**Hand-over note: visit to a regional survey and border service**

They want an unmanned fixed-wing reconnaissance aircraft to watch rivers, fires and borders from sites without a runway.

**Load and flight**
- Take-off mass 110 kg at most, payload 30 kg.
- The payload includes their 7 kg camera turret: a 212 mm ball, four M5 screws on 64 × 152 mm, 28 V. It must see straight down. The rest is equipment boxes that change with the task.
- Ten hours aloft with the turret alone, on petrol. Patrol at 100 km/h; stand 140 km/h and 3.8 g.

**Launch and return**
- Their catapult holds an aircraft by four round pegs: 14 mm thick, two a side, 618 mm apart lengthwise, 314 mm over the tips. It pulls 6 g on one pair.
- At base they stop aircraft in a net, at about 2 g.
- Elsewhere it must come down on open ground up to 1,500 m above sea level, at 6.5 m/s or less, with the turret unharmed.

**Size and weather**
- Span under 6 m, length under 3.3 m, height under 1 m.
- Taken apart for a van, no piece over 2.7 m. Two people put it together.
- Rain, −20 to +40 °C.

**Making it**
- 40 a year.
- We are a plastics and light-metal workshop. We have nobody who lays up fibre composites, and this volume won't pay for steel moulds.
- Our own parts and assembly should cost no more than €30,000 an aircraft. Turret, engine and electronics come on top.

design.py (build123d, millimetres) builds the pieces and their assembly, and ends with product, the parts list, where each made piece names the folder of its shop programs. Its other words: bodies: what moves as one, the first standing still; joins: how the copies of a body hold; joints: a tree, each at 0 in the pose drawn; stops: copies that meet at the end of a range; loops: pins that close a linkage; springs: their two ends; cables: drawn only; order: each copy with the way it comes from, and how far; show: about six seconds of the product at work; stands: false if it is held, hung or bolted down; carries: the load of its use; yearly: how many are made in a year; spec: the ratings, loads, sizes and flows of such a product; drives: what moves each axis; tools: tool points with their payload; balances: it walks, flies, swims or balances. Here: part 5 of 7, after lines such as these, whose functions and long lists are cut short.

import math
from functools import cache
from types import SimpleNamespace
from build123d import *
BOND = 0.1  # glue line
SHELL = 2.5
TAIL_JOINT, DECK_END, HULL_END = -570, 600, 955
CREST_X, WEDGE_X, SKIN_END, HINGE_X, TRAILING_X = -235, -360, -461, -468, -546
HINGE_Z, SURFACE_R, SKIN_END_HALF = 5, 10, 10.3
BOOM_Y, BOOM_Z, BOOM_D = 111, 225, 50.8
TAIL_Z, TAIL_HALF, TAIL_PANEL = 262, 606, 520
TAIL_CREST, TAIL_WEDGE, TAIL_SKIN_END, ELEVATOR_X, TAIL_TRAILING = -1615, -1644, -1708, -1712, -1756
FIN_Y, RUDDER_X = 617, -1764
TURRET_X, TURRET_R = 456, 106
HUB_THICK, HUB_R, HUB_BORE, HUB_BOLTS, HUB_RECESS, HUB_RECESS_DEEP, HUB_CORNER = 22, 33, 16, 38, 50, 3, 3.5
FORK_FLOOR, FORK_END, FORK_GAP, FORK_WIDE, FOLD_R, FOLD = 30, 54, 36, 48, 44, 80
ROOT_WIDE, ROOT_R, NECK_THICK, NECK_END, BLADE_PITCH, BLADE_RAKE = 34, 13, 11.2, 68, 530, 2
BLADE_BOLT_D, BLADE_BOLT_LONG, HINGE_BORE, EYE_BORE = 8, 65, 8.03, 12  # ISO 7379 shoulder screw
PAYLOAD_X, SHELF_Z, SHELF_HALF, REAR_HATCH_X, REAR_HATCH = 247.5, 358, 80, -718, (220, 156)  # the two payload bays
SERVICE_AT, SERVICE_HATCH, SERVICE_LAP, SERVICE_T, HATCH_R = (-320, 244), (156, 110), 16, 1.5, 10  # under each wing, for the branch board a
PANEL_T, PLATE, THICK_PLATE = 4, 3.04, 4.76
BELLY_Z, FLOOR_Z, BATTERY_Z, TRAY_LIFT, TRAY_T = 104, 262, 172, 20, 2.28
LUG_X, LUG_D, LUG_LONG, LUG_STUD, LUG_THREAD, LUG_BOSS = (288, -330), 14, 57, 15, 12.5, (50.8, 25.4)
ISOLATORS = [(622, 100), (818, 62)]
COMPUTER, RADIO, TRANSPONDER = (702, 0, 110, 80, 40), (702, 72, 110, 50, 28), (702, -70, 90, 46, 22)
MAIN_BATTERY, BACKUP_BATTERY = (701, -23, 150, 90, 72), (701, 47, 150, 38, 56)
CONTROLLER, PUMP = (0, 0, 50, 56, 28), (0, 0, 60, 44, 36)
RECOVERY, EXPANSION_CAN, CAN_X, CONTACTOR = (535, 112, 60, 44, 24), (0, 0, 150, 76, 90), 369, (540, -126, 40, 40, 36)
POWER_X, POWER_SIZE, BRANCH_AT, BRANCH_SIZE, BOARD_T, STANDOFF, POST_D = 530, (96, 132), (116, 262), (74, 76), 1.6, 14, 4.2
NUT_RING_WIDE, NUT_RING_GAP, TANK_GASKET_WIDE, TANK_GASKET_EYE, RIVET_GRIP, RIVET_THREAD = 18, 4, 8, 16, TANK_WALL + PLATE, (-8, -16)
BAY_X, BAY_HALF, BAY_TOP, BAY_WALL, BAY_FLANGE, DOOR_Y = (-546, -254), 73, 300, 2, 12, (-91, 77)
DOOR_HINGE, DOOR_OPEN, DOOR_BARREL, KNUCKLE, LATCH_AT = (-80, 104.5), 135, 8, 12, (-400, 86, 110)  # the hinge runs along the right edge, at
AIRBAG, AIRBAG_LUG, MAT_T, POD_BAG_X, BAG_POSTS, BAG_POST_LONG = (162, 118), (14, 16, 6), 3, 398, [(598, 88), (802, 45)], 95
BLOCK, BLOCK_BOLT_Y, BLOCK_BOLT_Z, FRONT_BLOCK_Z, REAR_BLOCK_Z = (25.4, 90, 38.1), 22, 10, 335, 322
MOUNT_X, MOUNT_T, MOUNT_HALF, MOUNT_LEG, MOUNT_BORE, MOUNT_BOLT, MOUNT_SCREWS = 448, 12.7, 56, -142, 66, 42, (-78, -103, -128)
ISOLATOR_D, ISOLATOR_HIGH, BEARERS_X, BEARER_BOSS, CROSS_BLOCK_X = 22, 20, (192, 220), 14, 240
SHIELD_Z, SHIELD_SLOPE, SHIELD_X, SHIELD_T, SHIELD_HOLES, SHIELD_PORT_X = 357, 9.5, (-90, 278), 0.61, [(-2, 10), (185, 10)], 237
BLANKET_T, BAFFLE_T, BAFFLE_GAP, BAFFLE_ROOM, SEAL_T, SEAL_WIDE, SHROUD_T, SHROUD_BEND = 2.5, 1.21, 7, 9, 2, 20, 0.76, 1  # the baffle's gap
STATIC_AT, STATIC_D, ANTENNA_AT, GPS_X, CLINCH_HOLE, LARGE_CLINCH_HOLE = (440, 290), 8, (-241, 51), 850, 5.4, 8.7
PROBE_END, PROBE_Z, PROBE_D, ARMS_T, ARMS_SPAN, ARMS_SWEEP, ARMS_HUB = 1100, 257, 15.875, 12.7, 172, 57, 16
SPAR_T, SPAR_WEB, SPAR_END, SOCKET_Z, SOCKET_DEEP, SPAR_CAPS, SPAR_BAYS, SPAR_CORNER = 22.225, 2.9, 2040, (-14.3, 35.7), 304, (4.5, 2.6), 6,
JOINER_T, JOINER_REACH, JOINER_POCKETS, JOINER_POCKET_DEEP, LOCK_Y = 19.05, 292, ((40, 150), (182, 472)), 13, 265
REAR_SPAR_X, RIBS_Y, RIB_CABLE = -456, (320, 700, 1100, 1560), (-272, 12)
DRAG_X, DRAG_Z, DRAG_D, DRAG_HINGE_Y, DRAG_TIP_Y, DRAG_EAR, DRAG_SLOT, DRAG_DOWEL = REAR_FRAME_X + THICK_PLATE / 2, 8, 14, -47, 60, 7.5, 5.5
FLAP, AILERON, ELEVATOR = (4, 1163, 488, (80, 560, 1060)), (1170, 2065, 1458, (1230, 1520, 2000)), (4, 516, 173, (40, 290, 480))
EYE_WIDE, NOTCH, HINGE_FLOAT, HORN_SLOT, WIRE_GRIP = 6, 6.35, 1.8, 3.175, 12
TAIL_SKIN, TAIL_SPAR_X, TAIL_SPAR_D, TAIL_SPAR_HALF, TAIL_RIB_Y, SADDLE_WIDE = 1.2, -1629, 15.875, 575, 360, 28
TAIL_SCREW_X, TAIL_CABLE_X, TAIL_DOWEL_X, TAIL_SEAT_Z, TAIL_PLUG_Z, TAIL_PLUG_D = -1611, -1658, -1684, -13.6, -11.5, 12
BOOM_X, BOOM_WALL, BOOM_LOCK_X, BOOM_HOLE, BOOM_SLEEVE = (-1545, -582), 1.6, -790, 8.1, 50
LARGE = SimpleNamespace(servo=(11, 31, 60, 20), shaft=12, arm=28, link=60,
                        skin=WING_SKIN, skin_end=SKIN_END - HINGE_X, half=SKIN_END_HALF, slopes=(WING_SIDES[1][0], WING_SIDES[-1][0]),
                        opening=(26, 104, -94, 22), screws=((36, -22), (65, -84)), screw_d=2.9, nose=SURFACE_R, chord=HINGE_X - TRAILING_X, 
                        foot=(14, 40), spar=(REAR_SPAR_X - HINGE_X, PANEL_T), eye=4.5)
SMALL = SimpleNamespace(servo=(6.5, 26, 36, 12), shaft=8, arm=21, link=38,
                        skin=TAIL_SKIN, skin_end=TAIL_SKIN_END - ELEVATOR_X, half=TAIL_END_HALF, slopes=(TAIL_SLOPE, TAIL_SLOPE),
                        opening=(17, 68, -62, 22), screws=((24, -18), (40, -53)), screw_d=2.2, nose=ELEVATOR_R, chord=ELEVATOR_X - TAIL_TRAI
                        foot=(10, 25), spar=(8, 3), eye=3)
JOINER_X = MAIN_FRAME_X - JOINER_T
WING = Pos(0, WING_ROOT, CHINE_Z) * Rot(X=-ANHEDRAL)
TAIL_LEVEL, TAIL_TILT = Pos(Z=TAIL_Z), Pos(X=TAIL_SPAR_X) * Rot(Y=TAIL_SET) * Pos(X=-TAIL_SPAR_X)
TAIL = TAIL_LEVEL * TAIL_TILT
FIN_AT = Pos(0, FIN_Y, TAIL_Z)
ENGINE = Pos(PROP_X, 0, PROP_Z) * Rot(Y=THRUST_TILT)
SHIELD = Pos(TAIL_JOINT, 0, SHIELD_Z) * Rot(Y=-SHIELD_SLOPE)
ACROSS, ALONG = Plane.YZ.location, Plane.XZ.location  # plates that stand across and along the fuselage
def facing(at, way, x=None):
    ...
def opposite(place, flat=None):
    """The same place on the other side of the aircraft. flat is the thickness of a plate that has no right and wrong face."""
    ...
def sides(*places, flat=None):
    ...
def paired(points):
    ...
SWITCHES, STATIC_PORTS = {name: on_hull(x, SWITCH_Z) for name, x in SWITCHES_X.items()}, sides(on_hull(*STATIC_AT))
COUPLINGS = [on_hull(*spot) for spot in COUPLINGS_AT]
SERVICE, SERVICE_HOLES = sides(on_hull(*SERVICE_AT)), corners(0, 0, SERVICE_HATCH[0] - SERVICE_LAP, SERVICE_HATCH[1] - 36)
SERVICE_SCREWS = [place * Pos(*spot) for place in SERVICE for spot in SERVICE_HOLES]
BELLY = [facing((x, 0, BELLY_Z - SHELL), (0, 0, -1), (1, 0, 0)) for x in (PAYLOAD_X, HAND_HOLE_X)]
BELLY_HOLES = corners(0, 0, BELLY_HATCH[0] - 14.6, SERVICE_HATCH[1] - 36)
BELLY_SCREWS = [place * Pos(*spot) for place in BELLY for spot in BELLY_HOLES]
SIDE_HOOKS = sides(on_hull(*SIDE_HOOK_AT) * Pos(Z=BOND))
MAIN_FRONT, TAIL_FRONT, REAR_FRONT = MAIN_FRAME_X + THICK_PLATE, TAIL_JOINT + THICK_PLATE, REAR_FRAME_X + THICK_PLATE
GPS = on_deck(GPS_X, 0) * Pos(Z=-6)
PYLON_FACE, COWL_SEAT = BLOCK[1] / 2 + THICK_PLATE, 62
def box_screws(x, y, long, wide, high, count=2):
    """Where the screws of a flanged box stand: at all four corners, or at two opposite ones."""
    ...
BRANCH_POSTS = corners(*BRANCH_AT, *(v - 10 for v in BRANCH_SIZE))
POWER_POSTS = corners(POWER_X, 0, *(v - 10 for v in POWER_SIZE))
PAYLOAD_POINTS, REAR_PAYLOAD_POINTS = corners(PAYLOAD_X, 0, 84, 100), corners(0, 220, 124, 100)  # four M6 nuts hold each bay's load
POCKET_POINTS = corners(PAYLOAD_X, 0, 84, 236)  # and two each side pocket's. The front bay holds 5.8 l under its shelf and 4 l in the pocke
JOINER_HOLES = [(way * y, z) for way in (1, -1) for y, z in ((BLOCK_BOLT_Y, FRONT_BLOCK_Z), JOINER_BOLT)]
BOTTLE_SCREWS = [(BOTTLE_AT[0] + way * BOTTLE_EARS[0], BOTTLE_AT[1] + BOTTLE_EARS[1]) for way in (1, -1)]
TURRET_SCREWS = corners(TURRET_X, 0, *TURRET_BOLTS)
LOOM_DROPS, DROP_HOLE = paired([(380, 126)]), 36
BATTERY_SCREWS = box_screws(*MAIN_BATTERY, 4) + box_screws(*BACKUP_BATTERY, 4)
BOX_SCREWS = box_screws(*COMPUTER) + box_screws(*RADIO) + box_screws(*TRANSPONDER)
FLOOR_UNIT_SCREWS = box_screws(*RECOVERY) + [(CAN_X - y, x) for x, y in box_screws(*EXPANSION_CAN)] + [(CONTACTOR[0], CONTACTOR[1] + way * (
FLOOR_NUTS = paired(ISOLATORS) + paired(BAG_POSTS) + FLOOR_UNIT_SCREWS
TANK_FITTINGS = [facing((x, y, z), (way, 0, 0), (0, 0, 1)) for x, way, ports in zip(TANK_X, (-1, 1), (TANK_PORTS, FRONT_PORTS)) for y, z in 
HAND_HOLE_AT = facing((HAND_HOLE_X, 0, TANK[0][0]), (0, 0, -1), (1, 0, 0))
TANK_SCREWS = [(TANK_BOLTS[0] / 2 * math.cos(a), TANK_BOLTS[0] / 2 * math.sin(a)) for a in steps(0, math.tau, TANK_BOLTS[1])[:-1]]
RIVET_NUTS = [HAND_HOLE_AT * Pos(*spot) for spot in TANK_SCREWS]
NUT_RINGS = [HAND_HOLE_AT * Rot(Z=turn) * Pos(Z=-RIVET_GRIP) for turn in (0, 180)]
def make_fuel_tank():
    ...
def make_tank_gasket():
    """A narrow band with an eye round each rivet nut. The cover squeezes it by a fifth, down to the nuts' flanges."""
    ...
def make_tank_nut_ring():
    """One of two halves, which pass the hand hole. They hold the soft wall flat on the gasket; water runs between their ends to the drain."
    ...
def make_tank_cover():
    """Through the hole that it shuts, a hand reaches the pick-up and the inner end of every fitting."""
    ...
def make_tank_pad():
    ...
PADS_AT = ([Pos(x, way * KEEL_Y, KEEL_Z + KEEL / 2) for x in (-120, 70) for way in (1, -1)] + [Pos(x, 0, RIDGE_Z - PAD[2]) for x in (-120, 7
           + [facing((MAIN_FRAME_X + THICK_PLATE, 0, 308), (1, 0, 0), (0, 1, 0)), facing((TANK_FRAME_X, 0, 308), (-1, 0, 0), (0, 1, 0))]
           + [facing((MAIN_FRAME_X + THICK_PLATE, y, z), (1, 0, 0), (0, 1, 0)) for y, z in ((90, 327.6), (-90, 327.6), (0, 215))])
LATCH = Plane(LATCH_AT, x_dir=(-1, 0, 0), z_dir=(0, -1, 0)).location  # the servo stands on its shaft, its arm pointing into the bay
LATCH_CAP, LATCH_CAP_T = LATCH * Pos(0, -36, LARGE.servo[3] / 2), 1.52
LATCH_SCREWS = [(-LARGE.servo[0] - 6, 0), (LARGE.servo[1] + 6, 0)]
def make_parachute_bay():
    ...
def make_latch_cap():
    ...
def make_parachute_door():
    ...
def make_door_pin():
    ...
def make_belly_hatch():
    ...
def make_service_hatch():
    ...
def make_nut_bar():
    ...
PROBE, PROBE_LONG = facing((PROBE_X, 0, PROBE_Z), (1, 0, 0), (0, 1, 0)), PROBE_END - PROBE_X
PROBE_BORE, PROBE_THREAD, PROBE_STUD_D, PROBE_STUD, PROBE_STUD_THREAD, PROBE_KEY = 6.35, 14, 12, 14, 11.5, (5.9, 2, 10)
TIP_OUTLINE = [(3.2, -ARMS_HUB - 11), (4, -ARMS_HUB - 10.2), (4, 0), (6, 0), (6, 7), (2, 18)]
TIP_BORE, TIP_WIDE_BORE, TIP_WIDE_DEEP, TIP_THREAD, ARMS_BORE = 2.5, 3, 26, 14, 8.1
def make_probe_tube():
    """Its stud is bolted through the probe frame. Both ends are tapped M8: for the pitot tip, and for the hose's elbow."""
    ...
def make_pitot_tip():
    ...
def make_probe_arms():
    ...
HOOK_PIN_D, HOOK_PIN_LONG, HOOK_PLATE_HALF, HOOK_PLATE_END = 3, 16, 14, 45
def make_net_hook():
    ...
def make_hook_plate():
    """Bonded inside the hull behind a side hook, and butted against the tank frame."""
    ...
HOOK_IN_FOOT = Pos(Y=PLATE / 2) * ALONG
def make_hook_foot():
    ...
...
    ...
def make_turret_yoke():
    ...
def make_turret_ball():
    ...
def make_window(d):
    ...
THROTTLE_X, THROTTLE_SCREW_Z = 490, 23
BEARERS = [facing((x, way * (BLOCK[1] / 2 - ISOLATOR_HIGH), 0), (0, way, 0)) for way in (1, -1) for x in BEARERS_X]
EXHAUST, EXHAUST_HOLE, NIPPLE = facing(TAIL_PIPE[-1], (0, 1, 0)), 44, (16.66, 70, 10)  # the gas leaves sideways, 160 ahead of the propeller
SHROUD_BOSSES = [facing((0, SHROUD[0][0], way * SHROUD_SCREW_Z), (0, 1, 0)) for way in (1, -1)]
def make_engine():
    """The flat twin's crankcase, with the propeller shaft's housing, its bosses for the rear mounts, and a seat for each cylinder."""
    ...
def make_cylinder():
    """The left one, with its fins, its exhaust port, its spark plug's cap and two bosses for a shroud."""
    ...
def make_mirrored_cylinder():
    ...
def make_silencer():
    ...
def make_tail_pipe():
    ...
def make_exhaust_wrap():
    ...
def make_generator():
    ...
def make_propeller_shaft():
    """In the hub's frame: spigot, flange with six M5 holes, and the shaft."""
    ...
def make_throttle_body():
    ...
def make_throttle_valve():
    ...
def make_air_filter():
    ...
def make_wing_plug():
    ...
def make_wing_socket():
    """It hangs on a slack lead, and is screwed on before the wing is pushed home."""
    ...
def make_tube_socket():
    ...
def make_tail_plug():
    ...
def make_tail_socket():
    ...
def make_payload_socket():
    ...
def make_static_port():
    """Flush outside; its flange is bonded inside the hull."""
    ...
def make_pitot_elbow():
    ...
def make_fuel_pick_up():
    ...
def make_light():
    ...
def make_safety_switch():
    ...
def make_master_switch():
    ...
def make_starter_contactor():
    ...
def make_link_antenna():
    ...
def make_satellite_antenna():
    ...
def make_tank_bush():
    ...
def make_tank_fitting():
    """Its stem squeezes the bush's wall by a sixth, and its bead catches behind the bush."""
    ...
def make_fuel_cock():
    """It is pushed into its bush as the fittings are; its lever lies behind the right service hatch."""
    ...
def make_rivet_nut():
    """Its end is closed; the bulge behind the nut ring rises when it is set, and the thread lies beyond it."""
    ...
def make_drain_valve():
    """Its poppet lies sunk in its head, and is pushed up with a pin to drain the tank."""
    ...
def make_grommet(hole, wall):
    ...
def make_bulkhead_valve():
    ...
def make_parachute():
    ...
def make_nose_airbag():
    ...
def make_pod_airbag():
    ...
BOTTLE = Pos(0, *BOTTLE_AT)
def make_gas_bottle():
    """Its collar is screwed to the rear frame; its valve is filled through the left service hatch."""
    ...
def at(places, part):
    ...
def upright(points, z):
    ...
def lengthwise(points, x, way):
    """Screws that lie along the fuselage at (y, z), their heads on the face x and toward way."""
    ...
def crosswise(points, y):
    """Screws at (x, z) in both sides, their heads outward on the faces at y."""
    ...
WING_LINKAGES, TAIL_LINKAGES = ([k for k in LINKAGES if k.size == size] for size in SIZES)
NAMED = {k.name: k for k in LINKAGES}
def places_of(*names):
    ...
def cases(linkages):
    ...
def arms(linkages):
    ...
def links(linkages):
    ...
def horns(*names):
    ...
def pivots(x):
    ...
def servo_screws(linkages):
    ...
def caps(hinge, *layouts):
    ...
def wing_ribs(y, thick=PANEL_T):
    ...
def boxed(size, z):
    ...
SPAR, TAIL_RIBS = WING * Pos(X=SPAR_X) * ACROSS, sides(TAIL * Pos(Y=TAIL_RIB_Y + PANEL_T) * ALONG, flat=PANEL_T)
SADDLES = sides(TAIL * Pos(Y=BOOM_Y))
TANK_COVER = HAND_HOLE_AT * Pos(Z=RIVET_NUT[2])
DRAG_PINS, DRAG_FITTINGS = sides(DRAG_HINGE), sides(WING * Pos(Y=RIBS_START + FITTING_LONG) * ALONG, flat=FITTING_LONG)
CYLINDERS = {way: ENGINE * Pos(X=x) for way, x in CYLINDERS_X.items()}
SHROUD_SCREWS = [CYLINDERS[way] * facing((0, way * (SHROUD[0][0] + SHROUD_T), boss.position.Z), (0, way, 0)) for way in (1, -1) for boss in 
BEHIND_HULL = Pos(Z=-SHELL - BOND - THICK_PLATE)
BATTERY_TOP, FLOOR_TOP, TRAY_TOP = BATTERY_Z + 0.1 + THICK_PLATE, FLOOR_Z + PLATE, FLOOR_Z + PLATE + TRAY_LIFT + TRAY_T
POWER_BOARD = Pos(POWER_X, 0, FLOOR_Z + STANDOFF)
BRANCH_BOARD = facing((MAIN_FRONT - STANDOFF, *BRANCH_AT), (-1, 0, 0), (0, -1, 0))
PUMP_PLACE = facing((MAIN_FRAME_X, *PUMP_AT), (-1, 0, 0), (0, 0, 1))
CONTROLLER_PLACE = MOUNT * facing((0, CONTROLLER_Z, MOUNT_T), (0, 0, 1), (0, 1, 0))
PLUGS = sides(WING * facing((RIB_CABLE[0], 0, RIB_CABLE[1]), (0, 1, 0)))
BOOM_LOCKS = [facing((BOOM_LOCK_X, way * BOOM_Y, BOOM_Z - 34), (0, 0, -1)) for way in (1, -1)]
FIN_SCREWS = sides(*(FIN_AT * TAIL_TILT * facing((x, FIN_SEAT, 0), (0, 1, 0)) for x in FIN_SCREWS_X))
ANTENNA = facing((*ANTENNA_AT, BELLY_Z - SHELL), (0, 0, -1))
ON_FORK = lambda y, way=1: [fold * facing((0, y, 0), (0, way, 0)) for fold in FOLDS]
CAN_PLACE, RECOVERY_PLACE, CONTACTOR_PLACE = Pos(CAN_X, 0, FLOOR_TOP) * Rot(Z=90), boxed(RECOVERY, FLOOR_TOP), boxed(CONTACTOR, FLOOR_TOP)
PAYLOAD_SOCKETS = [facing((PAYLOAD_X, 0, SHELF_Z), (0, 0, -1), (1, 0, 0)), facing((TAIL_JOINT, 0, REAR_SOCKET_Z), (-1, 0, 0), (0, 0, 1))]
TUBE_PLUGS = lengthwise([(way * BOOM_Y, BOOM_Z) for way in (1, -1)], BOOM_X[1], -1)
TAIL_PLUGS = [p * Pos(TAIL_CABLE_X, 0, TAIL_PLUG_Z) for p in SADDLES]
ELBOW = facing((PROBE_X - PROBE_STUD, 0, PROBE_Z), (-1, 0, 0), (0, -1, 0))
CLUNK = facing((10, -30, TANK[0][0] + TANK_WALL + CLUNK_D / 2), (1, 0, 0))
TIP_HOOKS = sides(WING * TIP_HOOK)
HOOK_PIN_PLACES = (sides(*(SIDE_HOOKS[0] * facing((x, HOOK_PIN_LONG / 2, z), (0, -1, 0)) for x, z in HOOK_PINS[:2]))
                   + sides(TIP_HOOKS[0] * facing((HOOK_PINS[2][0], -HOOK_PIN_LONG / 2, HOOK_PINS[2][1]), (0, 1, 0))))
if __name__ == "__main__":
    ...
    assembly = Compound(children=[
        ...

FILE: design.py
        *at([facing((x, y, z), (0, 0, -1)) for spots, z in ((FLOOR_NUTS, FLOOR_Z), (BOX_SCREWS, TRAY_TOP - TRAY_T)) for x, y in spots], make_clinch_nut()),  # Clinch nut
        *at(upright(paired(ISOLATORS), TRAY_TOP), make_screw("ISO7380", 4, 8)),  # Tray screw
        boxed(COMPUTER, TRAY_TOP) * make_box(COMPUTER, 2, (1, -1), (1, -1)),  # Flight computer-1
        boxed(RADIO, TRAY_TOP) * make_box(RADIO, 2, (1, 0, -1), (0,), -1),  # Radio-1
        boxed(TRANSPONDER, TRAY_TOP) * make_box(TRANSPONDER),  # Transponder-1
        *at(upright(BOX_SCREWS, TRAY_TOP + 2.5), make_screw("ISO4762", 4, 8)),  # Box screw
        boxed(MAIN_BATTERY, BATTERY_TOP) * make_box(MAIN_BATTERY, 4, (-1,)),  # Main battery-1
        boxed(BACKUP_BATTERY, BATTERY_TOP) * make_box(BACKUP_BATTERY, 4),  # Backup battery-1
        *at(upright(BATTERY_SCREWS, BATTERY_TOP + 2.5), make_screw("ISO4762", 4, 8)),  # Battery screw
        RECOVERY_PLACE * make_box(RECOVERY, 2, (1, 0, -1), (0,)),  # Recovery controller-1
        CAN_PLACE * make_box(EXPANSION_CAN, 2, (1, -1)),  # Expansion can-1
        CONTACTOR_PLACE * make_starter_contactor(),  # Starter contactor-1
        *at(upright(FLOOR_UNIT_SCREWS, FLOOR_TOP + 2.5), make_screw("ISO4762", 4, 8)),  # Floor screw
        *at(STATIC_PORTS, make_static_port()),  # Static port
        POWER_BOARD * make_power_board(),  # Power board-1
        BRANCH_BOARD * make_branch_board(),  # Branch board-1
        *at(upright(POWER_POSTS, FLOOR_Z) + lengthwise(BRANCH_POSTS, MAIN_FRONT, -1), make_sleeve(POST_D, 3, 0, STANDOFF)),  # Standoff
        *at(upright(POWER_POSTS, FLOOR_Z + STANDOFF + BOARD_T) + lengthwise(BRANCH_POSTS, MAIN_FRONT - STANDOFF - BOARD_T, -1), make_screw("ISO7380", 3, 8)),  # Board screw
        SWITCHES["master"] * Pos(Z=0.1) * make_master_switch(),  # Master switch-1
        *at([SWITCHES[name] * Pos(Z=0.1) for name in ("engine", "recovery")], make_safety_switch()),  # Safety switch
        SWITCHES["ground"] * Pos(Z=0.1) * make_payload_socket(),  # Ground socket-1
        *at([p * Pos(Z=-SHELL - 0.2) * Rot(X=180) for p in SWITCHES.values()], make_nut(12, 18, 6)),  # Switch nut
        ANTENNA * make_link_antenna(),  # Link antenna-1
        ANTENNA * Pos(Z=-SHELL) * Rot(X=180) * make_nut(10, 16, 5),  # Antenna nut-1
        GPS * make_satellite_antenna(),  # Satellite antenna-1
        TURRET * make_turret_base(),  # Turret base-1
        TURRET * make_turret_yoke(),  # Turret yoke-1
        TURRET * make_turret_ball(),  # Turret ball-1
        TURRET * Pos(0, WINDOWS["day"][0], WINDOW_Z) * make_window(WINDOWS["day"][1]),  # Day window-1
        TURRET * Pos(0, WINDOWS["infrared"][0], WINDOW_Z) * make_window(WINDOWS["infrared"][1]),  # Infrared window-1
        *at(upright(TURRET_SCREWS, FLOOR_TOP), make_screw("ISO7380", 5, 12)),  # Turret screw
        *at([p * Pos(Z=BOND) for p in BELLY], make_belly_hatch()),  # Belly hatch
        *at([p * Pos(Z=BOND + SHELL) for p in BELLY_SCREWS], make_screw("ISO7380", 4, 10)),  # Belly screw
        *at(upright(PAYLOAD_POINTS, SHELF_Z + PLATE) + lengthwise(REAR_PAYLOAD_POINTS, TAIL_FRONT, 1) + upright(POCKET_POINTS, FLOOR_TOP), make_clinch_nut(6, LARGE_CLINCH_HOLE, 11, 4)),  # Payload nut
        *at(PAYLOAD_SOCKETS, make_payload_socket()),  # Payload socket
        *at([p * Pos(Z=-wall) * Rot(X=180) for p, wall in zip(PAYLOAD_SOCKETS, (PLATE, THICK_PLATE))], make_nut(12, 18, 6)),  # Socket nut

        *at([p * BEHIND_HULL * Pos(X=x) for hatches, holes in ((SERVICE, SERVICE_HOLES), (BELLY, BELLY_HOLES)) for p in hatches for x, _ in holes[::2]], make_nut_bar()),  # Nut bar
        *at([p * Pos(Z=BOND) for p in SERVICE], make_service_hatch()),  # Service hatch
        *at([p * Pos(Z=BOND + SERVICE_T) for p in SERVICE_SCREWS], make_screw("ISO7380", 4, 10)),  # Service screw
        Location() * make_fuel_tank(),  # Fuel tank-1
        *at(PADS_AT, make_tank_pad()),  # Tank pad
        *at(TANK_FITTINGS, make_tank_bush()),  # Tank bush
        TANK_FITTINGS[0] * make_fuel_cock(),  # Fuel cock-1
        *at(TANK_FITTINGS[1:], make_tank_fitting()),  # Tank fitting
        *at(NUT_RINGS, make_tank_nut_ring()),  # Tank nut ring
        *at(RIVET_NUTS, make_rivet_nut()),  # Rivet nut
        HAND_HOLE_AT * make_tank_gasket(),  # Tank gasket-1
        TANK_COVER * make_tank_cover(),  # Tank cover-1
        *at([TANK_COVER * p for p in upright(TANK_SCREWS, PLATE)], make_screw("ISO7380", 4, 20)),  # Tank screw
        TANK_COVER * Pos(Z=PLATE) * make_drain_valve(),  # Drain valve-1
        TANK_COVER * Rot(X=180) * make_nut(12, 18, 6),  # Drain nut-1
        CLUNK * make_fuel_pick_up(),  # Fuel pick-up-1
        COUPLINGS[0] * Pos(Z=0.1) * make_bulkhead_valve(),  # Refuelling coupling-1
        COUPLINGS[1] * Pos(Z=0.1) * make_bulkhead_valve(),  # Tank vent-1
        *at([p * Pos(Z=-SHELL - 0.2) * Rot(X=180) for p in COUPLINGS], make_nut(12, 18, 6)),  # Coupling nut
        PUMP_PLACE * make_box(PUMP, 2, (1, -1)),  # Fuel pump-1
        *at([PUMP_PLACE * p for p in upright(box_screws(*PUMP), 2.5)] + [CONTROLLER_PLACE * p for p in upright(box_screws(*CONTROLLER), 2.5)], make_screw("ISO4762", 4, 8)),  # Unit screw
        Location() * make_parachute_bay(),  # Parachute bay-1
        Location() * make_parachute_door(),  # Parachute door-1
        facing((BAY_X[0], *DOOR_HINGE), (1, 0, 0)) * make_door_pin(),  # Door pin-1
        Location() * make_parachute(),  # Parachute-1
        Location() * make_nose_airbag(),  # Nose airbag-1
        Location() * make_pod_airbag(),  # Pod airbag-1
        BOTTLE * make_gas_bottle(),  # Gas bottle-1
        *at(lengthwise(BOTTLE_SCREWS, REAR_FRONT + 2.5, 1), make_screw("ISO4762", 4, 8)),  # Bottle screw
        NOSE_PLATE * make_nose_airbag_plate(),  # Nose airbag plate-1
        *at(upright(paired(BAG_POSTS), FLOOR_TOP), make_airbag_post()),  # Airbag post
        *at([NOSE_PLATE * p for p in upright(paired(BAG_POSTS), PLATE)], make_screw("ISO7380", 4, 10)),  # Post screw
        POD_PLATE * make_pod_airbag_plate(),  # Pod airbag plate-1
        *at([POD_PLATE * p for p in upright(POD_PLATE_BOLTS, THICK_PLATE)], make_screw("ISO7380", 8, 16)),  # Plate bolt
        *at([POD_PLATE * p for p in upright(POD_PLATE_SCREWS, THICK_PLATE)], make_screw("ISO7380", 5, 16)),  # Plate screw
        POD_BAG * make_airbag_mat(),  # Airbag mat-1
        *at([bag * p for bag in (NOSE_BAG, POD_BAG) for p in upright(bag_screws(), AIRBAG_LUG[2])], make_screw("ISO7380", 4, 12)),  # Airbag screw
        LATCH_CAP * make_latch_cap(),  # Latch cap-1
        *at([LATCH_CAP * p for p in upright(LATCH_SCREWS, LATCH_CAP_T)], make_screw("TAPPING", 2.9, 9.5)),  # Latch screw
        PROBE * make_probe_tube(),  # Probe tube-1
        PROBE * Pos(Z=-THICK_PLATE) * Rot(X=180) * make_nut(PROBE_STUD_D, 18, 6),  # Probe nut-1
        ELBOW * make_pitot_elbow(),  # Pitot elbow-1
        PROBE * Pos(PROBE_KEY[0], 0, PROBE_LONG - PROBE_KEY[2] / 2) * make_sleeve(PROBE_KEY[1], 0, 0, PROBE_KEY[2]),  # Probe dowel-1
        Pos(PROBE_END, 0, PROBE_Z - ARMS_T / 2) * make_probe_arms(),  # Probe arms-1
        PROBE * Pos(Z=PROBE_LONG + ARMS_HUB) * make_pitot_tip(),  # Pitot tip-1
        *at(SIDE_HOOKS, make_hook_foot()),  # Hook foot
        *at([p * HOOK_IN_FOOT for p in SIDE_HOOKS + TIP_HOOKS], make_net_hook()),  # Net hook
        *at([p * Pos(Z=-SHELL - 2 * BOND - PLATE) for p in SIDE_HOOKS], make_hook_plate()),  # Hook plate
        *at(HOOK_PIN_PLACES, make_sleeve(HOOK_PIN_D, 0, 0, HOOK_PIN_LONG)),  # Hook pin
        Pos(X=JOINER_X) * ACROSS * make_wing_joiner(),  # Wing joiner-1
        *at(lengthwise(JOINER_HOLES[1::2], MAIN_FRONT, 1), make_screw("ISO7380", 8, 35)),  # Joiner bolt
        *at(lengthwise(JOINER_HOLES[1::2], JOINER_X, -1), make_nut(8, 13, 6.8, 2.4)),  # Joiner nut
        *at([Pos(x, 0, z) * ACROSS for x, z in BLOCKS] + [ENGINE * Pos(CROSS_BLOCK_X, 0, CROSS_BLOCK_Z) * Rot(Z=90)], make_pylon_block()),  # Pylon block
        *at(lengthwise(JOINER_HOLES[::2], MAIN_FRONT, 1), make_screw("ISO7380", 8, 40)),  # Front block bolt
        *at(lengthwise([(way * BLOCK_BOLT_Y, REAR_BLOCK_Z) for way in (1, -1)], TAIL_JOINT, -1), make_screw("ISO4762", 8, 20)),  # Rear block bolt
        *at(sides(Pos(Y=PYLON_FACE) * ALONG, flat=THICK_PLATE), make_pylon_plate()),  # Pylon plate
        *at(crosswise(PYLON_BOLTS, PYLON_FACE), make_screw("ISO4762", 6, 16)),  # Pylon bolt
        SHIELD * make_firewall(),  # Firewall-1
        *at(crosswise(SHIELD_SCREWS, PYLON_FACE), make_screw("ISO7380", 4, 12)),  # Firewall screw
        *at([p * Rot(X=180) for p in crosswise(SHIELD_SCREWS, BLOCK[1] / 2 - SHIELD_T)], make_nut(4, 7, 3.2, 1.8)),  # Firewall nut
        SHIELD * Pos(X=SHIELD_PORT_X) * make_grommet(DROP_HOLE, SHIELD_T),  # Firewall grommet-1
        Location() * make_deck_blanket(),  # Deck blanket-1
        Location() * make_cone_blanket(),  # Cone blanket-1
        MOUNT * make_engine_mount(),  # Engine mount-1
        CONTROLLER_PLACE * make_box(CONTROLLER, 2, (1, 0, -1)),  # Engine controller-1
        *at([MOUNT * p for p in upright(MOUNT_HOLES, -ISOLATOR_HIGH)] + [ENGINE * p for p in BEARERS], make_isolator(ISOLATOR_D, ISOLATOR_HIGH, 6, 9)),  # Engine isolator
        *at([MOUNT * p for p in upright(MOUNT_HOLES, MOUNT_T)], make_screw("ISO4762", 6, 20)),  # Engine screw
        *at(crosswise(BEARER_SCREWS, PYLON_FACE), make_screw("ISO4762", 6, 12)),  # Bearer screw
        ENGINE * make_engine(),  # Engine-1
        CYLINDERS[1] * make_cylinder(),  # Left cylinder-1
        CYLINDERS[-1] * make_mirrored_cylinder(),  # Right cylinder-1
        ENGINE * make_silencer(),  # Silencer-1
        ENGINE * EXHAUST * make_tail_pipe(),  # Tail pipe-1
        BAFFLE * make_cooling_baffle(),  # Cooling baffle-1
        BAFFLE * Pos(Z=BAFFLE_T) * make_baffle_seal(),  # Baffle seal-1
        CYLINDERS[1] * make_left_shroud(),  # Left shroud-1
        CYLINDERS[-1] * make_right_shroud(),  # Right shroud-1
        *at(SHROUD_SCREWS, make_screw("ISO7380", 5, 8)),  # Shroud screw
        ENGINE * make_exhaust_wrap(),  # Exhaust wrap-1
        ENGINE * ACROSS * make_generator(),  # Starter-generator-1
        HUB * make_propeller_shaft(),  # Propeller shaft-1
        ENGINE * make_throttle_body(),  # Throttle body-1
        ENGINE * Pos(X=THROTTLE_X) * make_throttle_valve(),  # Throttle valve-1
        *at([ENGINE * p for p in lengthwise([(0, way * THROTTLE_SCREW_Z) for way in (1, -1)], ENGINE_FACE + 6, 1)], make_screw("ISO4762", 5, 16)),  # Throttle screw
        ENGINE * Pos(X=516) * ACROSS * make_air_filter(),  # Air filter-1
        HUB * make_propeller_hub(),  # Propeller hub-1
        *at([HUB * facing((x, y, HUB_RECESS_DEEP - HUB_THICK / 2), (0, 0, -1)) for x, y in HUB_SCREWS], make_screw("ISO4762", 5, 30)),  # Hub screw
        *at(FOLDS, make_blade()),  # Blade
        *at(ON_FORK(-ROOT_WIDE / 2), make_blade_bush()),  # Blade bush
        *at(ON_FORK(ROOT_WIDE / 2 + 0.05) + ON_FORK(-ROOT_WIDE / 2 - 0.05, -1), make_blade_washer()),  # Blade washer
        *at(ON_FORK(FORK_WIDE / 2), make_spring_arbor()),  # Spring arbor
        *at(FOLDS, make_blade_spring()),  # Blade spring
        *at(ON_FORK(-FORK_WIDE / 2, -1), make_blade_bolt()),  # Blade bolt
        *at(ON_FORK(BLADE_BOLT_LONG - FORK_WIDE / 2), make_nut(6, 10, 5.2, 1.8)),  # Blade nut
        WING * make_left_upper_skin(),  # Left upper skin-1
        WING * make_left_lower_skin(),  # Left lower skin-1
        opposite(WING) * make_right_upper_skin(),  # Right upper skin-1
        opposite(WING) * make_right_lower_skin(),  # Right lower skin-1
        WING * make_left_nose_liner(),  # Left nose liner-1
        WING * make_left_upper_liner(),  # Left upper liner-1
        WING * make_left_lower_liner(),  # Left lower liner-1
        opposite(WING) * make_right_nose_liner(),  # Right nose liner-1
        opposite(WING) * make_right_upper_liner(),  # Right upper liner-1
        opposite(WING) * make_right_lower_liner(),  # Right lower liner-1
        SPAR * make_left_spar(),  # Left spar-1
        opposite(SPAR) * make_right_spar(),  # Right spar-1
        *at(sides(SPAR * Pos(Z=SPAR_T), flat=PLATE), make_socket_cover()),  # Socket cover
        *at(sides(*(SPAR * p for p in upright(COVER_SCREWS, SPAR_T + PLATE))), make_screw("ISO4762", 3, 10)),  # Socket screw
        *at(sides(WING * Pos(HINGE_X + LARGE.spar[0], 0, HINGE_Z) * ACROSS, flat=PANEL_T), make_wing_rear_spar()),  # Wing rear spar
        *at(sides(*(WING * WING_HINGE * Pos(Y=y) for y in FLAP[3] + AILERON[3])), make_wing_hinge_eye()),  # Wing hinge eye
        *at(wing_ribs(0, THICK_PLATE), make_root_rib()),  # Root rib
        *at(wing_ribs(RIBS_Y[0]), make_nose_rib_a()),  # Nose rib A
        *at(wing_ribs(RIBS_Y[1]), make_nose_rib_b()),  # Nose rib B
        *at(wing_ribs(RIBS_Y[2]), make_nose_rib_c()),  # Nose rib C
        *at(wing_ribs(RIBS_Y[3]), make_nose_rib_d()),  # Nose rib D
        *at(wing_ribs(RIBS_Y[0]), make_rear_rib_a()),  # Rear rib A
        *at(wing_ribs(RIBS_Y[1]), make_rear_rib_b()),  # Rear rib B
        *at(wing_ribs(RIBS_Y[2]), make_rear_rib_c()),  # Rear rib C
        *at(wing_ribs(RIBS_Y[3]), make_rear_rib_d()),  # Rear rib D
        *at(DRAG_PINS, make_drag_pin()),  # Drag pin
        *at([p * Rot(Y=90) * Pos(Z=-DRAG_D / 2) for p in DRAG_PINS], make_sleeve(DRAG_DOWEL, 0, 0, DRAG_D)),  # Drag dowel
        *at(DRAG_FITTINGS, make_drag_fitting()),  # Drag fitting
        *at(sides(WING * facing((DRAG_X, DRAG_LOCK_Y, FITTING_SEAT_Z), (0, 0, -1))), make_screw("ISO7380", 6, 16)),  # Drag lock screw
        *at(PLUGS, make_wing_plug()),  # Wing plug
        *at([p * Pos(Z=-0.5) for p in PLUGS], make_wing_socket()),  # Wing socket
        *at(sides(SPAR * facing((LOCK_Y, spar_edge(LOCK_Y, -1) - 0.02, LOCK_Z), (0, -1, 0))), make_screw("ISO7380", 6, 20)),  # Wing lock screw
        WING * make_left_wing_tip(),  # Left wing tip-1
        opposite(WING) * make_right_wing_tip(),  # Right wing tip-1
        *at(sides(WING * HOLDER_JOINT), make_lamp_holder()),  # Lamp holder
        WING * LIGHT * make_light(),  # Red light-1
        opposite(WING * LIGHT) * make_light(),  # Green light-1
        WING * WING_HINGE * lying(LARGE) * make_left_flap(),  # Left flap-1
        opposite(WING * WING_HINGE * lying(LARGE)) * make_right_flap(),  # Right flap-1
        WING * WING_HINGE * lying(LARGE) * make_left_aileron(),  # Left aileron-1
        opposite(WING * WING_HINGE * lying(LARGE)) * make_right_aileron(),  # Right aileron-1
        *at(caps(WING * WING_HINGE, FLAP, AILERON), make_wing_end_cap()),  # Wing end cap
        *at(sides(WING * WING_HINGE * facing((0, -WIRE_GRIP, 0), (0, 1, 0))), make_wing_hinge_wire()),  # Wing hinge wire
        *at(places_of("left flap", "left aileron"), make_left_wing_servo_frame()),  # Left wing servo frame
        *at(places_of("right flap", "right aileron"), make_right_wing_servo_frame()),  # Right wing servo frame
        *at(places_of("left flap", "left aileron"), make_left_wing_servo_cover()),  # Left wing servo cover
        *at(places_of("right flap", "right aileron"), make_right_wing_servo_cover()),  # Right wing servo cover
        *at(cases(WING_LINKAGES) + [LATCH], make_servo_case("large")),  # Large servo
        *at(arms(WING_LINKAGES) + [LATCH], make_servo_arm("large")),  # Large servo arm
        *at(links(WING_LINKAGES), make_wing_link()),  # Wing link
        *at(horns("left flap", "left aileron", "right flap", "right aileron"), make_wing_horn()),  # Wing horn
        *at(servo_screws(WING_LINKAGES), make_screw("TAPPING", 2.9, 9.5)),  # Wing servo screw
        *at(pivots(lambda s: s.link), make_shoulder_screw()),  # Arm pivot
        *at(pivots(lambda s: 0), make_shoulder_screw()),  # Horn pivot
        *at([facing((BOOM_X[0], way * BOOM_Y, BOOM_Z), (1, 0, 0), (0, 1, 0)) for way in (1, -1)], make_tail_tube()),  # Tail tube
        *at(TUBE_PLUGS, make_tube_bung()),  # Tube bung
        *at(TUBE_PLUGS, make_wing_plug()),  # Tube plug
        *at([p * Pos(Z=-0.5) for p in TUBE_PLUGS], make_tube_socket()),  # Tube socket
        *at(TAIL_PLUGS, make_tail_plug()),  # Tail plug
        *at([p * Pos(Z=-0.3) for p in TAIL_PLUGS], make_tail_socket()),  # Tail socket
        *at(upright(paired([(BOOM_LOCK_X, BOOM_Y)]), BOOM_Z), make_sleeve(8, 6.2, -BOOM_SLEEVE / 2, BOOM_SLEEVE / 2)),  # Tube sleeve
        *at(BOOM_LOCKS, make_sleeve(12, 6.4, 0, WASHER)),  # Tube lock washer
        *at([p * Pos(Z=WASHER) for p in BOOM_LOCKS], make_screw("ISO4762", 6, 70)),  # Tube lock screw
        *at([p * Pos(Z=-34 - BOOM_D / 2 - 0.6) for p in BOOM_LOCKS], make_sleeve(7, 6, -10, 0)),  # Tube lock insert
        *at(sides(TAIL_LEVEL * Pos(Y=BOOM_Y)), make_boom_head()),  # Boom head
        *at([p * Pos(TAIL_SCREW_X, 0, TAIL_SEAT_Z) for p in SADDLES], make_sleeve(7, 6, -10, 0)),  # Tail insert
        *at([p * Pos(TAIL_DOWEL_X, 0, -19) for p in SADDLES], make_sleeve(6, 0, 0, 20)),  # Tail dowel
        *at([p * Pos(TAIL_SCREW_X, 0, TAIL_SEAT_Z) for p in SADDLES], make_sleeve(SLEEVE_D, 6.2, 0, SLEEVE_LONG)),  # Tail sleeve
        *at([p * Pos(TAIL_SCREW_X, 0, TAIL_SEAT_Z + SLEEVE_LONG) for p in SADDLES], make_sleeve(12, 6.4, 0, WASHER)),  # Tail washer
        *at([p * Pos(TAIL_SCREW_X, 0, TAIL_SEAT_Z + SLEEVE_LONG + WASHER) for p in SADDLES], make_screw("ISO4762", 6, 30)),  # Tail screw
        TAIL * make_tail_upper_skin(),  # Tail upper skin-1
        TAIL * make_tail_lower_skin(),  # Tail lower skin-1
        *at([TAIL, TAIL * Rot(X=180)], make_tail_nose_strip()),  # Tail nose strip
        TAIL * facing((TAIL_SPAR_X, -TAIL_SPAR_HALF, 0), (0, 1, 0)) * make_tail_spar(),  # Tail spar-1
        TAIL * Pos(X=ELEVATOR_X + SMALL.spar[0]) * ACROSS * make_tail_rear_spar(),  # Tail rear spar-1

        *at(sides(*(TAIL * TAIL_HINGE * Pos(Y=y) for y in ELEVATOR[3])), make_tail_hinge_eye()),  # Tail hinge eye
        *at(SADDLES, make_saddle_rib()),  # Saddle rib
        *at(TAIL_RIBS, make_tail_rib()),  # Tail rib
        TAIL * make_left_tail_tip(),  # Left tail tip-1
        TAIL * make_right_tail_tip(),  # Right tail tip-1
        TAIL * TAIL_HINGE * lying(SMALL) * make_left_elevator(),  # Left elevator-1
        TAIL * TAIL_HINGE * lying(SMALL) * make_right_elevator(),  # Right elevator-1
        *at(caps(TAIL * TAIL_HINGE, ELEVATOR), make_tail_end_cap()),  # Tail end cap
        TAIL * TAIL_HINGE * facing((0, -TAIL_WIRE / 2, 0), (0, 1, 0)) * make_tail_hinge_wire(),  # Tail hinge wire-1
        NAMED["left elevator"].place * make_left_elevator_servo_frame(),  # Left elevator servo frame-1
        NAMED["right elevator"].place * make_right_elevator_servo_frame(),  # Right elevator servo frame-1
        *at(places_of("left rudder", "right elevator"), make_tail_servo_cover()),  # Tail servo cover
        *at(places_of("left elevator", "right rudder"), make_mirrored_tail_servo_cover()),  # Mirrored tail servo cover
        *at(cases(TAIL_LINKAGES), make_servo_case("small")),  # Small servo
        *at(arms(TAIL_LINKAGES), make_servo_arm("small")),  # Small servo arm
        *at(links(TAIL_LINKAGES), make_tail_link()),  # Tail link
        *at(horns("left elevator", "right elevator"), make_elevator_horn()),  # Elevator horn
        *at(horns("left rudder", "right rudder"), make_rudder_horn()),  # Rudder horn
        *at(servo_screws(TAIL_LINKAGES), make_screw("TAPPING", 2.2, 6.5)),  # Tail servo screw
        FIN_AT * make_left_fin(),  # Left fin-1
        opposite(FIN_AT) * make_right_fin(),  # Right fin-1
        FIN_AT * make_left_rudder(),  # Left rudder-1
        opposite(FIN_AT) * make_right_rudder(),  # Right rudder-1
        *at(sides(*(FIN_AT * Pos(RUDDER_X, 0, z) for z in RUDDER_PINS_Z)), make_sleeve(2, 0, 0, RUDDER_PIN)),  # Rudder pin
        *at(FIN_SCREWS, make_screw("ISO7380", 4, 25)),  # Fin screw
        *at([p * Pos(Z=TAIL_HALF - FIN_Y - FIN_SEAT) for p in FIN_SCREWS], make_sleeve(5, 4, -8, 0)),  # Fin insert
    ])


# ======== The product

def copies(name, *numbers):
    return [f"{name}-{n}" for n in numbers or (1,)]


def run(name, first, count):
    return copies(name, *range(first, first + count))


def thread(d, start, end, male=False, pitch=None):
    return {"male": male, "d": d, "pitch": pitch or {3: 0.5, 4: 0.7, 5: 0.8, 6: 1, 8: 1.25}[d], "from": list(start), "to": list(end)}


def xyz(v):
    return [round(c, 4) for c in (v.position if isinstance(v, Location) else Vector(v))]


PAINT, DARK, BLACK, METAL, PANEL_LOOK = "#d4d6d8 paint", "#26262a paint", "black anodised", "aluminium", "#2e2e30 plastic"
ALU, ALU_HARD, STAINLESS, LAMINATE = "aluminium 6061-T6", "aluminium 7075-T6", "stainless steel 304", "phenolic laminate"
both = lambda *names: [f"{side} {name}" for name in names for side in ("Left", "Right")]
MADE = [("ASA", PAINT, ["Hull", "Deck", *both("upper skin", "lower skin"), "Tail upper skin", "Tail lower skin", "Belly hatch", "Service hatch"]),
        ("PA12", PAINT, ["Nose cone", "Rear nose sill", "Nose hatch", "Nose lid", "Rear payload hatch", "Front cowl", "Top cowl", "Cowl lid", "Parachute door",
                         "Nose scoop", "Hook foot", "Lamp holder", "Boom head", "Tail servo cover", "Mirrored tail servo cover",
                         *both("nose sill", "tail cone", "rear cowl", "root fairing", "wing tip", "wing servo cover", "tail tip", "fin", "rudder")]),
        ("PA12", "light grey plastic", ["Parachute bay", "Saddle rib", "Wing hinge eye", "Tail hinge eye", "Tail nose strip",
                                        *both("wing servo frame", "elevator servo frame", "rear doubler", "root doubler", "tank doubler", "front doubler")]),
        (LAMINATE, DARK, ["Blade"]),
        ("PC", PAINT, [*both("flap", "aileron", "elevator"), "Wing end cap", "Tail end cap"]),
        (LAMINATE, PANEL_LOOK, ["Nose frame", "Bay frame", "Turret frame", "Tank frame", "Wing rear spar", "Tail rear spar", "Tail rib",
                                *(f"{kind} rib {k}" for kind in ("Nose", "Rear") for k in "ABCD")]),
        (ALU, METAL, ["Main frame", "Tail frame", "Keel beam", "Ridge beam", "Equipment floor", "Battery floor", "Avionics tray", "Payload shelf", "Nut bar", "Latch cap",
                      "Pylon block", "Pylon plate", "Engine mount", "Root rib", "Tail spar", "Probe frame", "Lug boss", "Hook plate", "Tube bung",
                      "Rear frame", "Drag fitting", "Tank cover", "Tank nut ring"]),
        ("aluminium 5052-H32", METAL, ["Cooling baffle", *both("shroud")]),
        (ALU_HARD, METAL, ["Wing joiner", *both("spar"), "Socket cover", "Pod airbag plate", "Nose airbag plate", "Drag pin", "Bridle anchor"]),
        (ALU, BLACK, ["Wing link", "Tail link", "Wing horn", "Elevator horn", "Rudder horn", "Intake screen"]),
        (ALU_HARD, BLACK, ["Propeller hub", "Net hook", "Probe tube", "Pitot tip", "Probe arms"]),
        (ALU, "#3c3a38 paint", ["Tail tube"]),
        (STAINLESS, "stainless steel", ["Launch lug", "Firewall", "Door pin", "Spring arbor", "Wing hinge wire", "Tail hinge wire"]),
        ("stainless spring steel 301", "stainless steel", ["Blade spring"]),
        ("phosphor bronze", "bronze", ["Blade washer", "Blade bush"]),
        ("HDPE", "white plastic", ["Fuel tank"]),
        ("rubber NBR", "black rubber", ["Tank pad", "Tank gasket"]),
        ("silicone", "#a84a30 rubber", ["Baffle seal"]),
        ("cork", "cork", ["Airbag mat"]),
        ("FR4", "green", ["Power board", "Branch board"])]
# Every screw without a lock nut goes in with thread locker; blade bolts and socket screws are of class 12.9
STANDARD = {"ISO4762 M3x10": ["Socket screw"], "ISO4762 M4x8": ["Box screw", "Battery screw", "Unit screw", "Floor screw", "Bottle screw"], "ISO4762 M5x8": ["Anchor screw"],
            "ISO4762 M4x20": ["Cowl screw"], "ISO4762 M5x16": ["Throttle screw"], "ISO4762 M5x30": ["Hub screw"], "ISO4762 M6x12": ["Bearer screw"],
            "ISO4762 M6x16": ["Cone screw", "Pylon bolt"], "ISO4762 M6x20": ["Engine screw"], "ISO4762 M6x30": ["Tail screw"], "ISO4762 M6x70": ["Tube lock screw"],
            "ISO4762 M8x20": ["Rear block bolt"],
            "ISO7380 M3x8": ["Board screw"], "ISO7380 M4x8": ["Tray screw"], "ISO7380 M4x10": ["Cover screw", "Service screw", "Belly screw", "Post screw"],
            "ISO7380 M4x12": ["Firewall screw", "Airbag screw"], "ISO7380 M4x20": ["Tank screw"], "ISO7380 M4x25": ["Fin screw"], "ISO7380 M5x8": ["Shroud screw"],
            "ISO7380 M5x12": ["Turret screw"], "ISO7380 M5x16": ["Plate screw"],
            "ISO7380 M6x20": ["Wing lock screw"], "ISO7380 M6x16": ["Drag lock screw"], "ISO7380 M8x16": ["Plate bolt"], "ISO7380 M8x35": ["Joiner bolt"], "ISO7380 M8x40": ["Front block bolt"],
            "TAPPING 2.2x6.5": ["Tail servo screw"], "TAPPING 2.9x9.5": ["Latch screw", "Wing servo screw"],
            "ISO10511 M4": ["Firewall nut"], "ISO7040 M6": ["Blade nut"], "ISO7040 M8": ["Lug nut", "Joiner nut"], "ISO4035 M10x1": ["Antenna nut"],
            "ISO4035 M12x1": ["Switch nut", "Coupling nut", "Socket nut", "Probe nut", "Drain nut"],
            "ISO7089 M6": ["Tube lock washer", "Tail washer"], "ISO7089 M8": ["Lug washer"],
            "ISO2338 2x10": ["Probe dowel"], "ISO2338 2x40": ["Rudder pin"], "ISO2338 3x16": ["Hook pin"], "ISO2338 6x14": ["Drag dowel"], "ISO2338 6x20": ["Tail dowel"],
            "STANDOFF M3x14": ["Standoff"],
            "CLINCH M4": ["Clinch nut"], "CLINCH M6": ["Payload nut"], "INSERT M4x6": ["Cover insert"], "INSERT M4x8": ["Fin insert"],
            "INSERT M6x10": ["Cone insert", "Tube lock insert", "Tail insert"]}


def unit(name, grams, finish="dark grey paint", material="aluminium", **more):
    return {"bought": name, "grams": grams, "finish": finish, "material": material, **more}


TURRET_NAME = "camera turret with a direct-drive servo motor on each of its two axes, slip ring and Ethernet video output, 28 V 60 W"
ENGINE_NAME = "injected two-stroke flat twin aero motor 10 kW with silencer and starter-generator 28 V 500 W, 1100 W cranking"
LARGE_NAME, SMALL_NAME, THROTTLE_NAME = "sealed brushless servo 28 V 30 W, 5 Nm", "thin brushless servo 28 V 12 W, 2 Nm", "throttle body with servo 28 V 8 W"
PIVOT = unit("shoulder screw 4 x 3.5, M3, class 12.9 with locking patch", 1, "blackened steel", "steel", threads=[thread(3, (0, 0, 0), (0, 0, -3), True)])
BULKHEAD = [thread(12, (0, 0, 0), (0, 0, -14), True, 1)]
arm_thread = lambda s: [thread(3, (0, PLATE / 2, s.arm), (0, -PLATE / 2, s.arm))]
bobbin = lambda d, high, stud: [thread(d, (0, 0, 0), (0, 0, -stud), True), thread(d, (0, 0, high), (0, 0, high / 2))]
BOUGHT = {"Turret base": unit(TURRET_NAME, 1900, PAINT, threads=[thread(5, (x - TURRET_X, y, TURRET_TOP), (x - TURRET_X, y, TURRET_TOP - 12)) for x, y in TURRET_SCREWS]),
          "Turret yoke": unit(TURRET_NAME, 1700, PAINT), "Turret ball": unit(TURRET_NAME, 3400, PAINT),
          "Day window": unit(TURRET_NAME, 15, "#10161e plastic", "glass"), "Infrared window": unit(TURRET_NAME, 25, "#2c2418 plastic", "glass"),
          "Engine": unit(ENGINE_NAME, 4500, METAL, threads=[thread(6, (ENGINE_FACE, y, z), (ENGINE_FACE - 10, y, z)) for y, z in MOUNT_HOLES]
                         + [thread(5, (ENGINE_FACE, 0, way * THROTTLE_SCREW_Z), (ENGINE_FACE - 12, 0, way * THROTTLE_SCREW_Z)) for way in (1, -1)]
                         + [thread(6, xyz(boss), xyz(boss * Pos(Z=-10))) for boss in BEARERS]),
          **{name: unit(ENGINE_NAME, 1150, "#4a4c50 paint", threads=[thread(5, *(xyz(boss * Pos(Z=z)) for z in (0, -10))) for boss in bosses])
             for name, bosses in zip(both("cylinder"), (SHROUD_BOSSES, map(opposite, SHROUD_BOSSES)))},
          "Silencer": unit(ENGINE_NAME, 1100, "stainless steel", STAINLESS, threads=[thread(NIPPLE[0], xyz(EXHAUST), xyz(EXHAUST * Pos(Z=-NIPPLE[2] - 2)), pitch=1.337)]),
          "Tail pipe": unit("stainless pipe nipple G3/8 x 70", 58, "stainless steel", STAINLESS, threads=[thread(NIPPLE[0], (0, 0, 0), (0, 0, -NIPPLE[2]), True, 1.337)]),
          **{f"{place} blanket": unit("fireproof blanket of ceramic felt 2.5 mm in stainless foil, cut and formed", grams, "#b8b8b4 fabric", "ceramic felt")
             for place, grams in (("Deck", 75), ("Cone", 25))},
          "Starter-generator": unit(ENGINE_NAME, 1500, BLACK),
          "Propeller shaft": unit(ENGINE_NAME, 560, "blackened steel", "steel",
                                  threads=[thread(5, (x, y, HUB_THICK / 2), (x, y, HUB_THICK / 2 + 13)) for x, y in HUB_SCREWS]),
          "Throttle body": unit(THROTTLE_NAME, 260, METAL), "Throttle valve": unit(THROTTLE_NAME, 20, "brass", "brass"),
          "Air filter": unit("air filter 34 mm with its clamp", 110, "#55585c plastic", "plastic"),
          "Engine isolator": unit("rubber mount 22 x 20, M6", 25, "black rubber", "rubber", threads=bobbin(6, ISOLATOR_HIGH, 9)),
          "Tray isolator": unit("rubber mount 15 x 20, M4", 9, "black rubber", "rubber", threads=bobbin(4, TRAY_LIFT, 6)),
          "Exhaust wrap": unit("foil-faced silica exhaust tape, wound 4 thick and wired", 150, "#b8b8b4 fabric", "silica fabric"),
          "Engine controller": unit("engine controller with generator regulator 28 V 500 W and starter drive 45 A", 320),
          "Fuel pump": unit("fuel pump with filter 28 V 20 W", 280),
          "Expansion can": unit("fuel expansion can 1 l with dip tube, for 6 mm hose", 180, METAL),
          "Fuel pick-up": unit("weighted fuel pick-up with felt filter, for 6 mm hose", 20, "brass", "brass"),
          "Flight computer": unit("flight computer with inertial unit, compass, pitot and static sensors and satellite receiver 28 V 12 W", 520),
          "Recovery controller": unit("parachute and airbag controller with watchdog and battery charger 28 V 15 W", 150),
          "Radio": unit("data link radio with three Ethernet ports, 20 Mbit/s, 28 V 40 W", 330), "Transponder": unit("transponder with its antenna 28 V 10 W", 160),
          "Main battery": unit("lithium battery 7S 25.9 V 15 Ah with protection, thermistor and a second outlet fused 50 A", 2150, "#24384f plastic", "plastic"),
          "Backup battery": unit("lithium battery 7S 25.9 V 4 Ah with protection and thermistor", 640, "#24384f plastic", "plastic"),
          "Master switch": unit("key switch, two poles, 28 V 5 A", 26, "black plastic", threads=BULKHEAD),
          "Safety switch": unit("pull-pin safety switch 28 V 2 A", 22, "black plastic", threads=BULKHEAD),
          "Ground socket": unit("sealed panel socket M12 for ground supply and charger, 30 V 12 A", 16, "black plastic", threads=BULKHEAD),
          "Starter contactor": unit("sealed contactor 28 V 50 A, coil 3 W", 120, "black plastic", "plastic"),
          "Static port": unit("flush static port for 4 mm hose", 2, PAINT),
          "Pitot elbow": unit("swivel elbow M8 with sealing ring and barb for 5 mm hose", 6, METAL, threads=[thread(8, (0, 0, 0), (0, 0, -8), True)]),
          "Payload socket": unit("blind-mate panel socket M12 for supply, CAN and Ethernet", 16, "black plastic", threads=BULKHEAD),
          "Link antenna": unit("stub antenna for the data link", 40, PAINT, "plastic", threads=[thread(10, (0, 0, 0), (0, 0, -12), True, 1)]),
          "Satellite antenna": unit("satellite navigation antenna", 45, "black plastic", "plastic"),
          "Large servo": unit(LARGE_NAME, 135, BLACK), "Large servo arm": unit(LARGE_NAME, 15, METAL, threads=arm_thread(LARGE)),
          "Small servo": unit(SMALL_NAME, 42, BLACK), "Small servo arm": unit(SMALL_NAME, 5, METAL, threads=arm_thread(SMALL)),
          "Arm pivot": PIVOT, "Horn pivot": PIVOT,
          **{f"{place} {half}": unit(f"blind-mate {half}, {pins} pins", grams, "black plastic", "plastic")
             for place, pins, weights in (("Tube", 8, (14, 10)), ("Tail", 4, (3, 3))) for half, grams in zip(("plug", "socket"), weights)},
          "Wing plug": unit("panel plug M12, 8 pins", 14, "black plastic", "plastic", threads=[thread(12, (0, 0, 0), (0, 0, -8), True, 1)]),
          "Wing socket": unit("screw-on cable socket M12, 8 pins", 10, "black plastic", "plastic", threads=[thread(12, (0, 0, 0), (0, 0, -8.5), pitch=1)]),
          "Blade bolt": unit("shoulder screw ISO 7379 8 x 65, M6, class 12.9", 33, "blackened steel", "steel",
                             threads=[thread(6, (0, 0, -BLADE_BOLT_LONG), (0, 0, -BLADE_BOLT_LONG - 11), True)]),
          "Airbag post": unit("hexagon spacer 8 x 95, M4 stud and hole", 14, METAL,
                              threads=[thread(4, (0, 0, 0), (0, 0, -6), True), thread(4, (0, 0, BAG_POST_LONG), (0, 0, BAG_POST_LONG - 10))]),
          **{name: unit("rigid PVC core foam 8 mm, 80 kg/m3, cut and thermoformed", grams, "#d8c890 plastic", "rigid foam")
             for names, grams in ((both("nose liner"), 425), (both("upper liner", "lower liner"), 250), (["Deck liner"], 83), (["Front deck liner"], 70)) for name in names},
          **{name: unit("self-adhesive EPDM foam strip 3 x 3", grams, "black rubber", "foam") for name, grams in (("Hatch gasket", 3), ("Lid gasket", 2))},
          "Red light": unit("red LED position lamp 28 V 2 W", 30, "#c02820 plastic", "PC"),
          "Green light": unit("green LED position lamp 28 V 2 W", 30, "#2f9460 plastic", "PC"),
          "Tank bush": unit("tank bush for a 13 mm hole", 1, "black rubber", "rubber NBR"),
          "Tank fitting": unit("push-in double barb for 6 mm hose, with its clips", 8, "brass", "brass"),
          "Fuel cock": unit("push-in fuel shut-off cock for 6 mm hose, with its clips", 45, "brass", "brass"),
          "Drain valve": unit("flush fuel drain valve M12 with sealing ring", 10, METAL, threads=BULKHEAD),
          "Rivet nut": unit("closed-end rivet nut M4 with a spacer head, grip 5 to 7", 2, "stainless steel", STAINLESS, threads=[thread(4, *((0, 0, z) for z in RIVET_THREAD))], set=True),
          "Lid screw": unit("nylon button head shear screw M4 x 10, waisted to break at 100 N", 0.3, "black plastic", "PA6", threads=[thread(4, (0, 0, 0), (0, 0, -10), True)]),
          "Tail sleeve": unit("spacer sleeve 8 x 6.2 x 18", 1, METAL), "Tube sleeve": unit("spacer sleeve 8 x 6.2 x 50", 3, METAL),
          "Frame grommet": unit("grommet for a 20 mm hole", 2, "black rubber", "rubber"), "Floor grommet": unit("grommet for a 36 mm hole", 4, "black rubber", "rubber"),
          "Firewall grommet": unit("fireproof silicone grommet for a 36 mm hole", 4, "black rubber", "silicone"),
          "Refuelling coupling": unit("self-sealing bulkhead fuel coupling for 6 mm hose", 14, METAL, threads=BULKHEAD),
          "Tank vent": unit("bulkhead vent with roll-over valve for 6 mm hose", 12, METAL, threads=BULKHEAD),
          "Parachute": unit("press-packed annular parachute of 65 m2, Cd 0.9, for 110 kg at 5.5 m/s, with sprung pilot chute and ground release", 4300, "#d9702a fabric", "fabric"),
          "Gas bottle": unit("aluminium bottle 0.24 l with 170 g of CO2, filling valve, burst disc and solenoid valve 28 V 10 W with two outlets, jetted 3 to 1", 560, METAL),
          **{f"{place} airbag": unit(f"packed landing airbag of {litres} l for {joules} J with burst vents and a relief valve of 0.3 bar, on its tray", grams, "#8a8d90 fabric", "plastic")
             for place, litres, joules, grams in (("Nose", 18, 680, 210), ("Pod", 53, 2040, 290))}}
PIECES = {name: {"folder": name.lower().replace(" ", "_"), "material": material, "finish": finish} for material, finish, names in MADE for name in names}
PIECES |= {name: {"bought": standard} for standard, names in STANDARD.items() for name in names} | BOUGHT
PIECES["Pitot tip"]["threads"] = [thread(8, (0, 0, TIP_OUTLINE[0][1] + TIP_THREAD), (0, 0, TIP_OUTLINE[0][1]), True)]
PIECES["Probe tube"]["threads"] = [thread(8, (0, 0, PROBE_LONG), (0, 0, PROBE_LONG - PROBE_THREAD)), thread(8, (0, 0, -PROBE_STUD), (0, 0, PROBE_THREAD - PROBE_STUD)),
                                   thread(PROBE_STUD_D, (0, 0, PROBE_STUD_THREAD - PROBE_STUD), (0, 0, -PROBE_STUD), True, 1)]
PIECES["Launch lug"]["threads"] = [thread(8, (0, 0, LUG_THREAD - LUG_STUD), (0, 0, -LUG_STUD), True)]

bodies, joins, joints, stops, loops, drives = {"airframe": []}, [], [], [], [], []


def glue(piece, *others):
    joins.extend([piece, other, "glue"] for other in others)
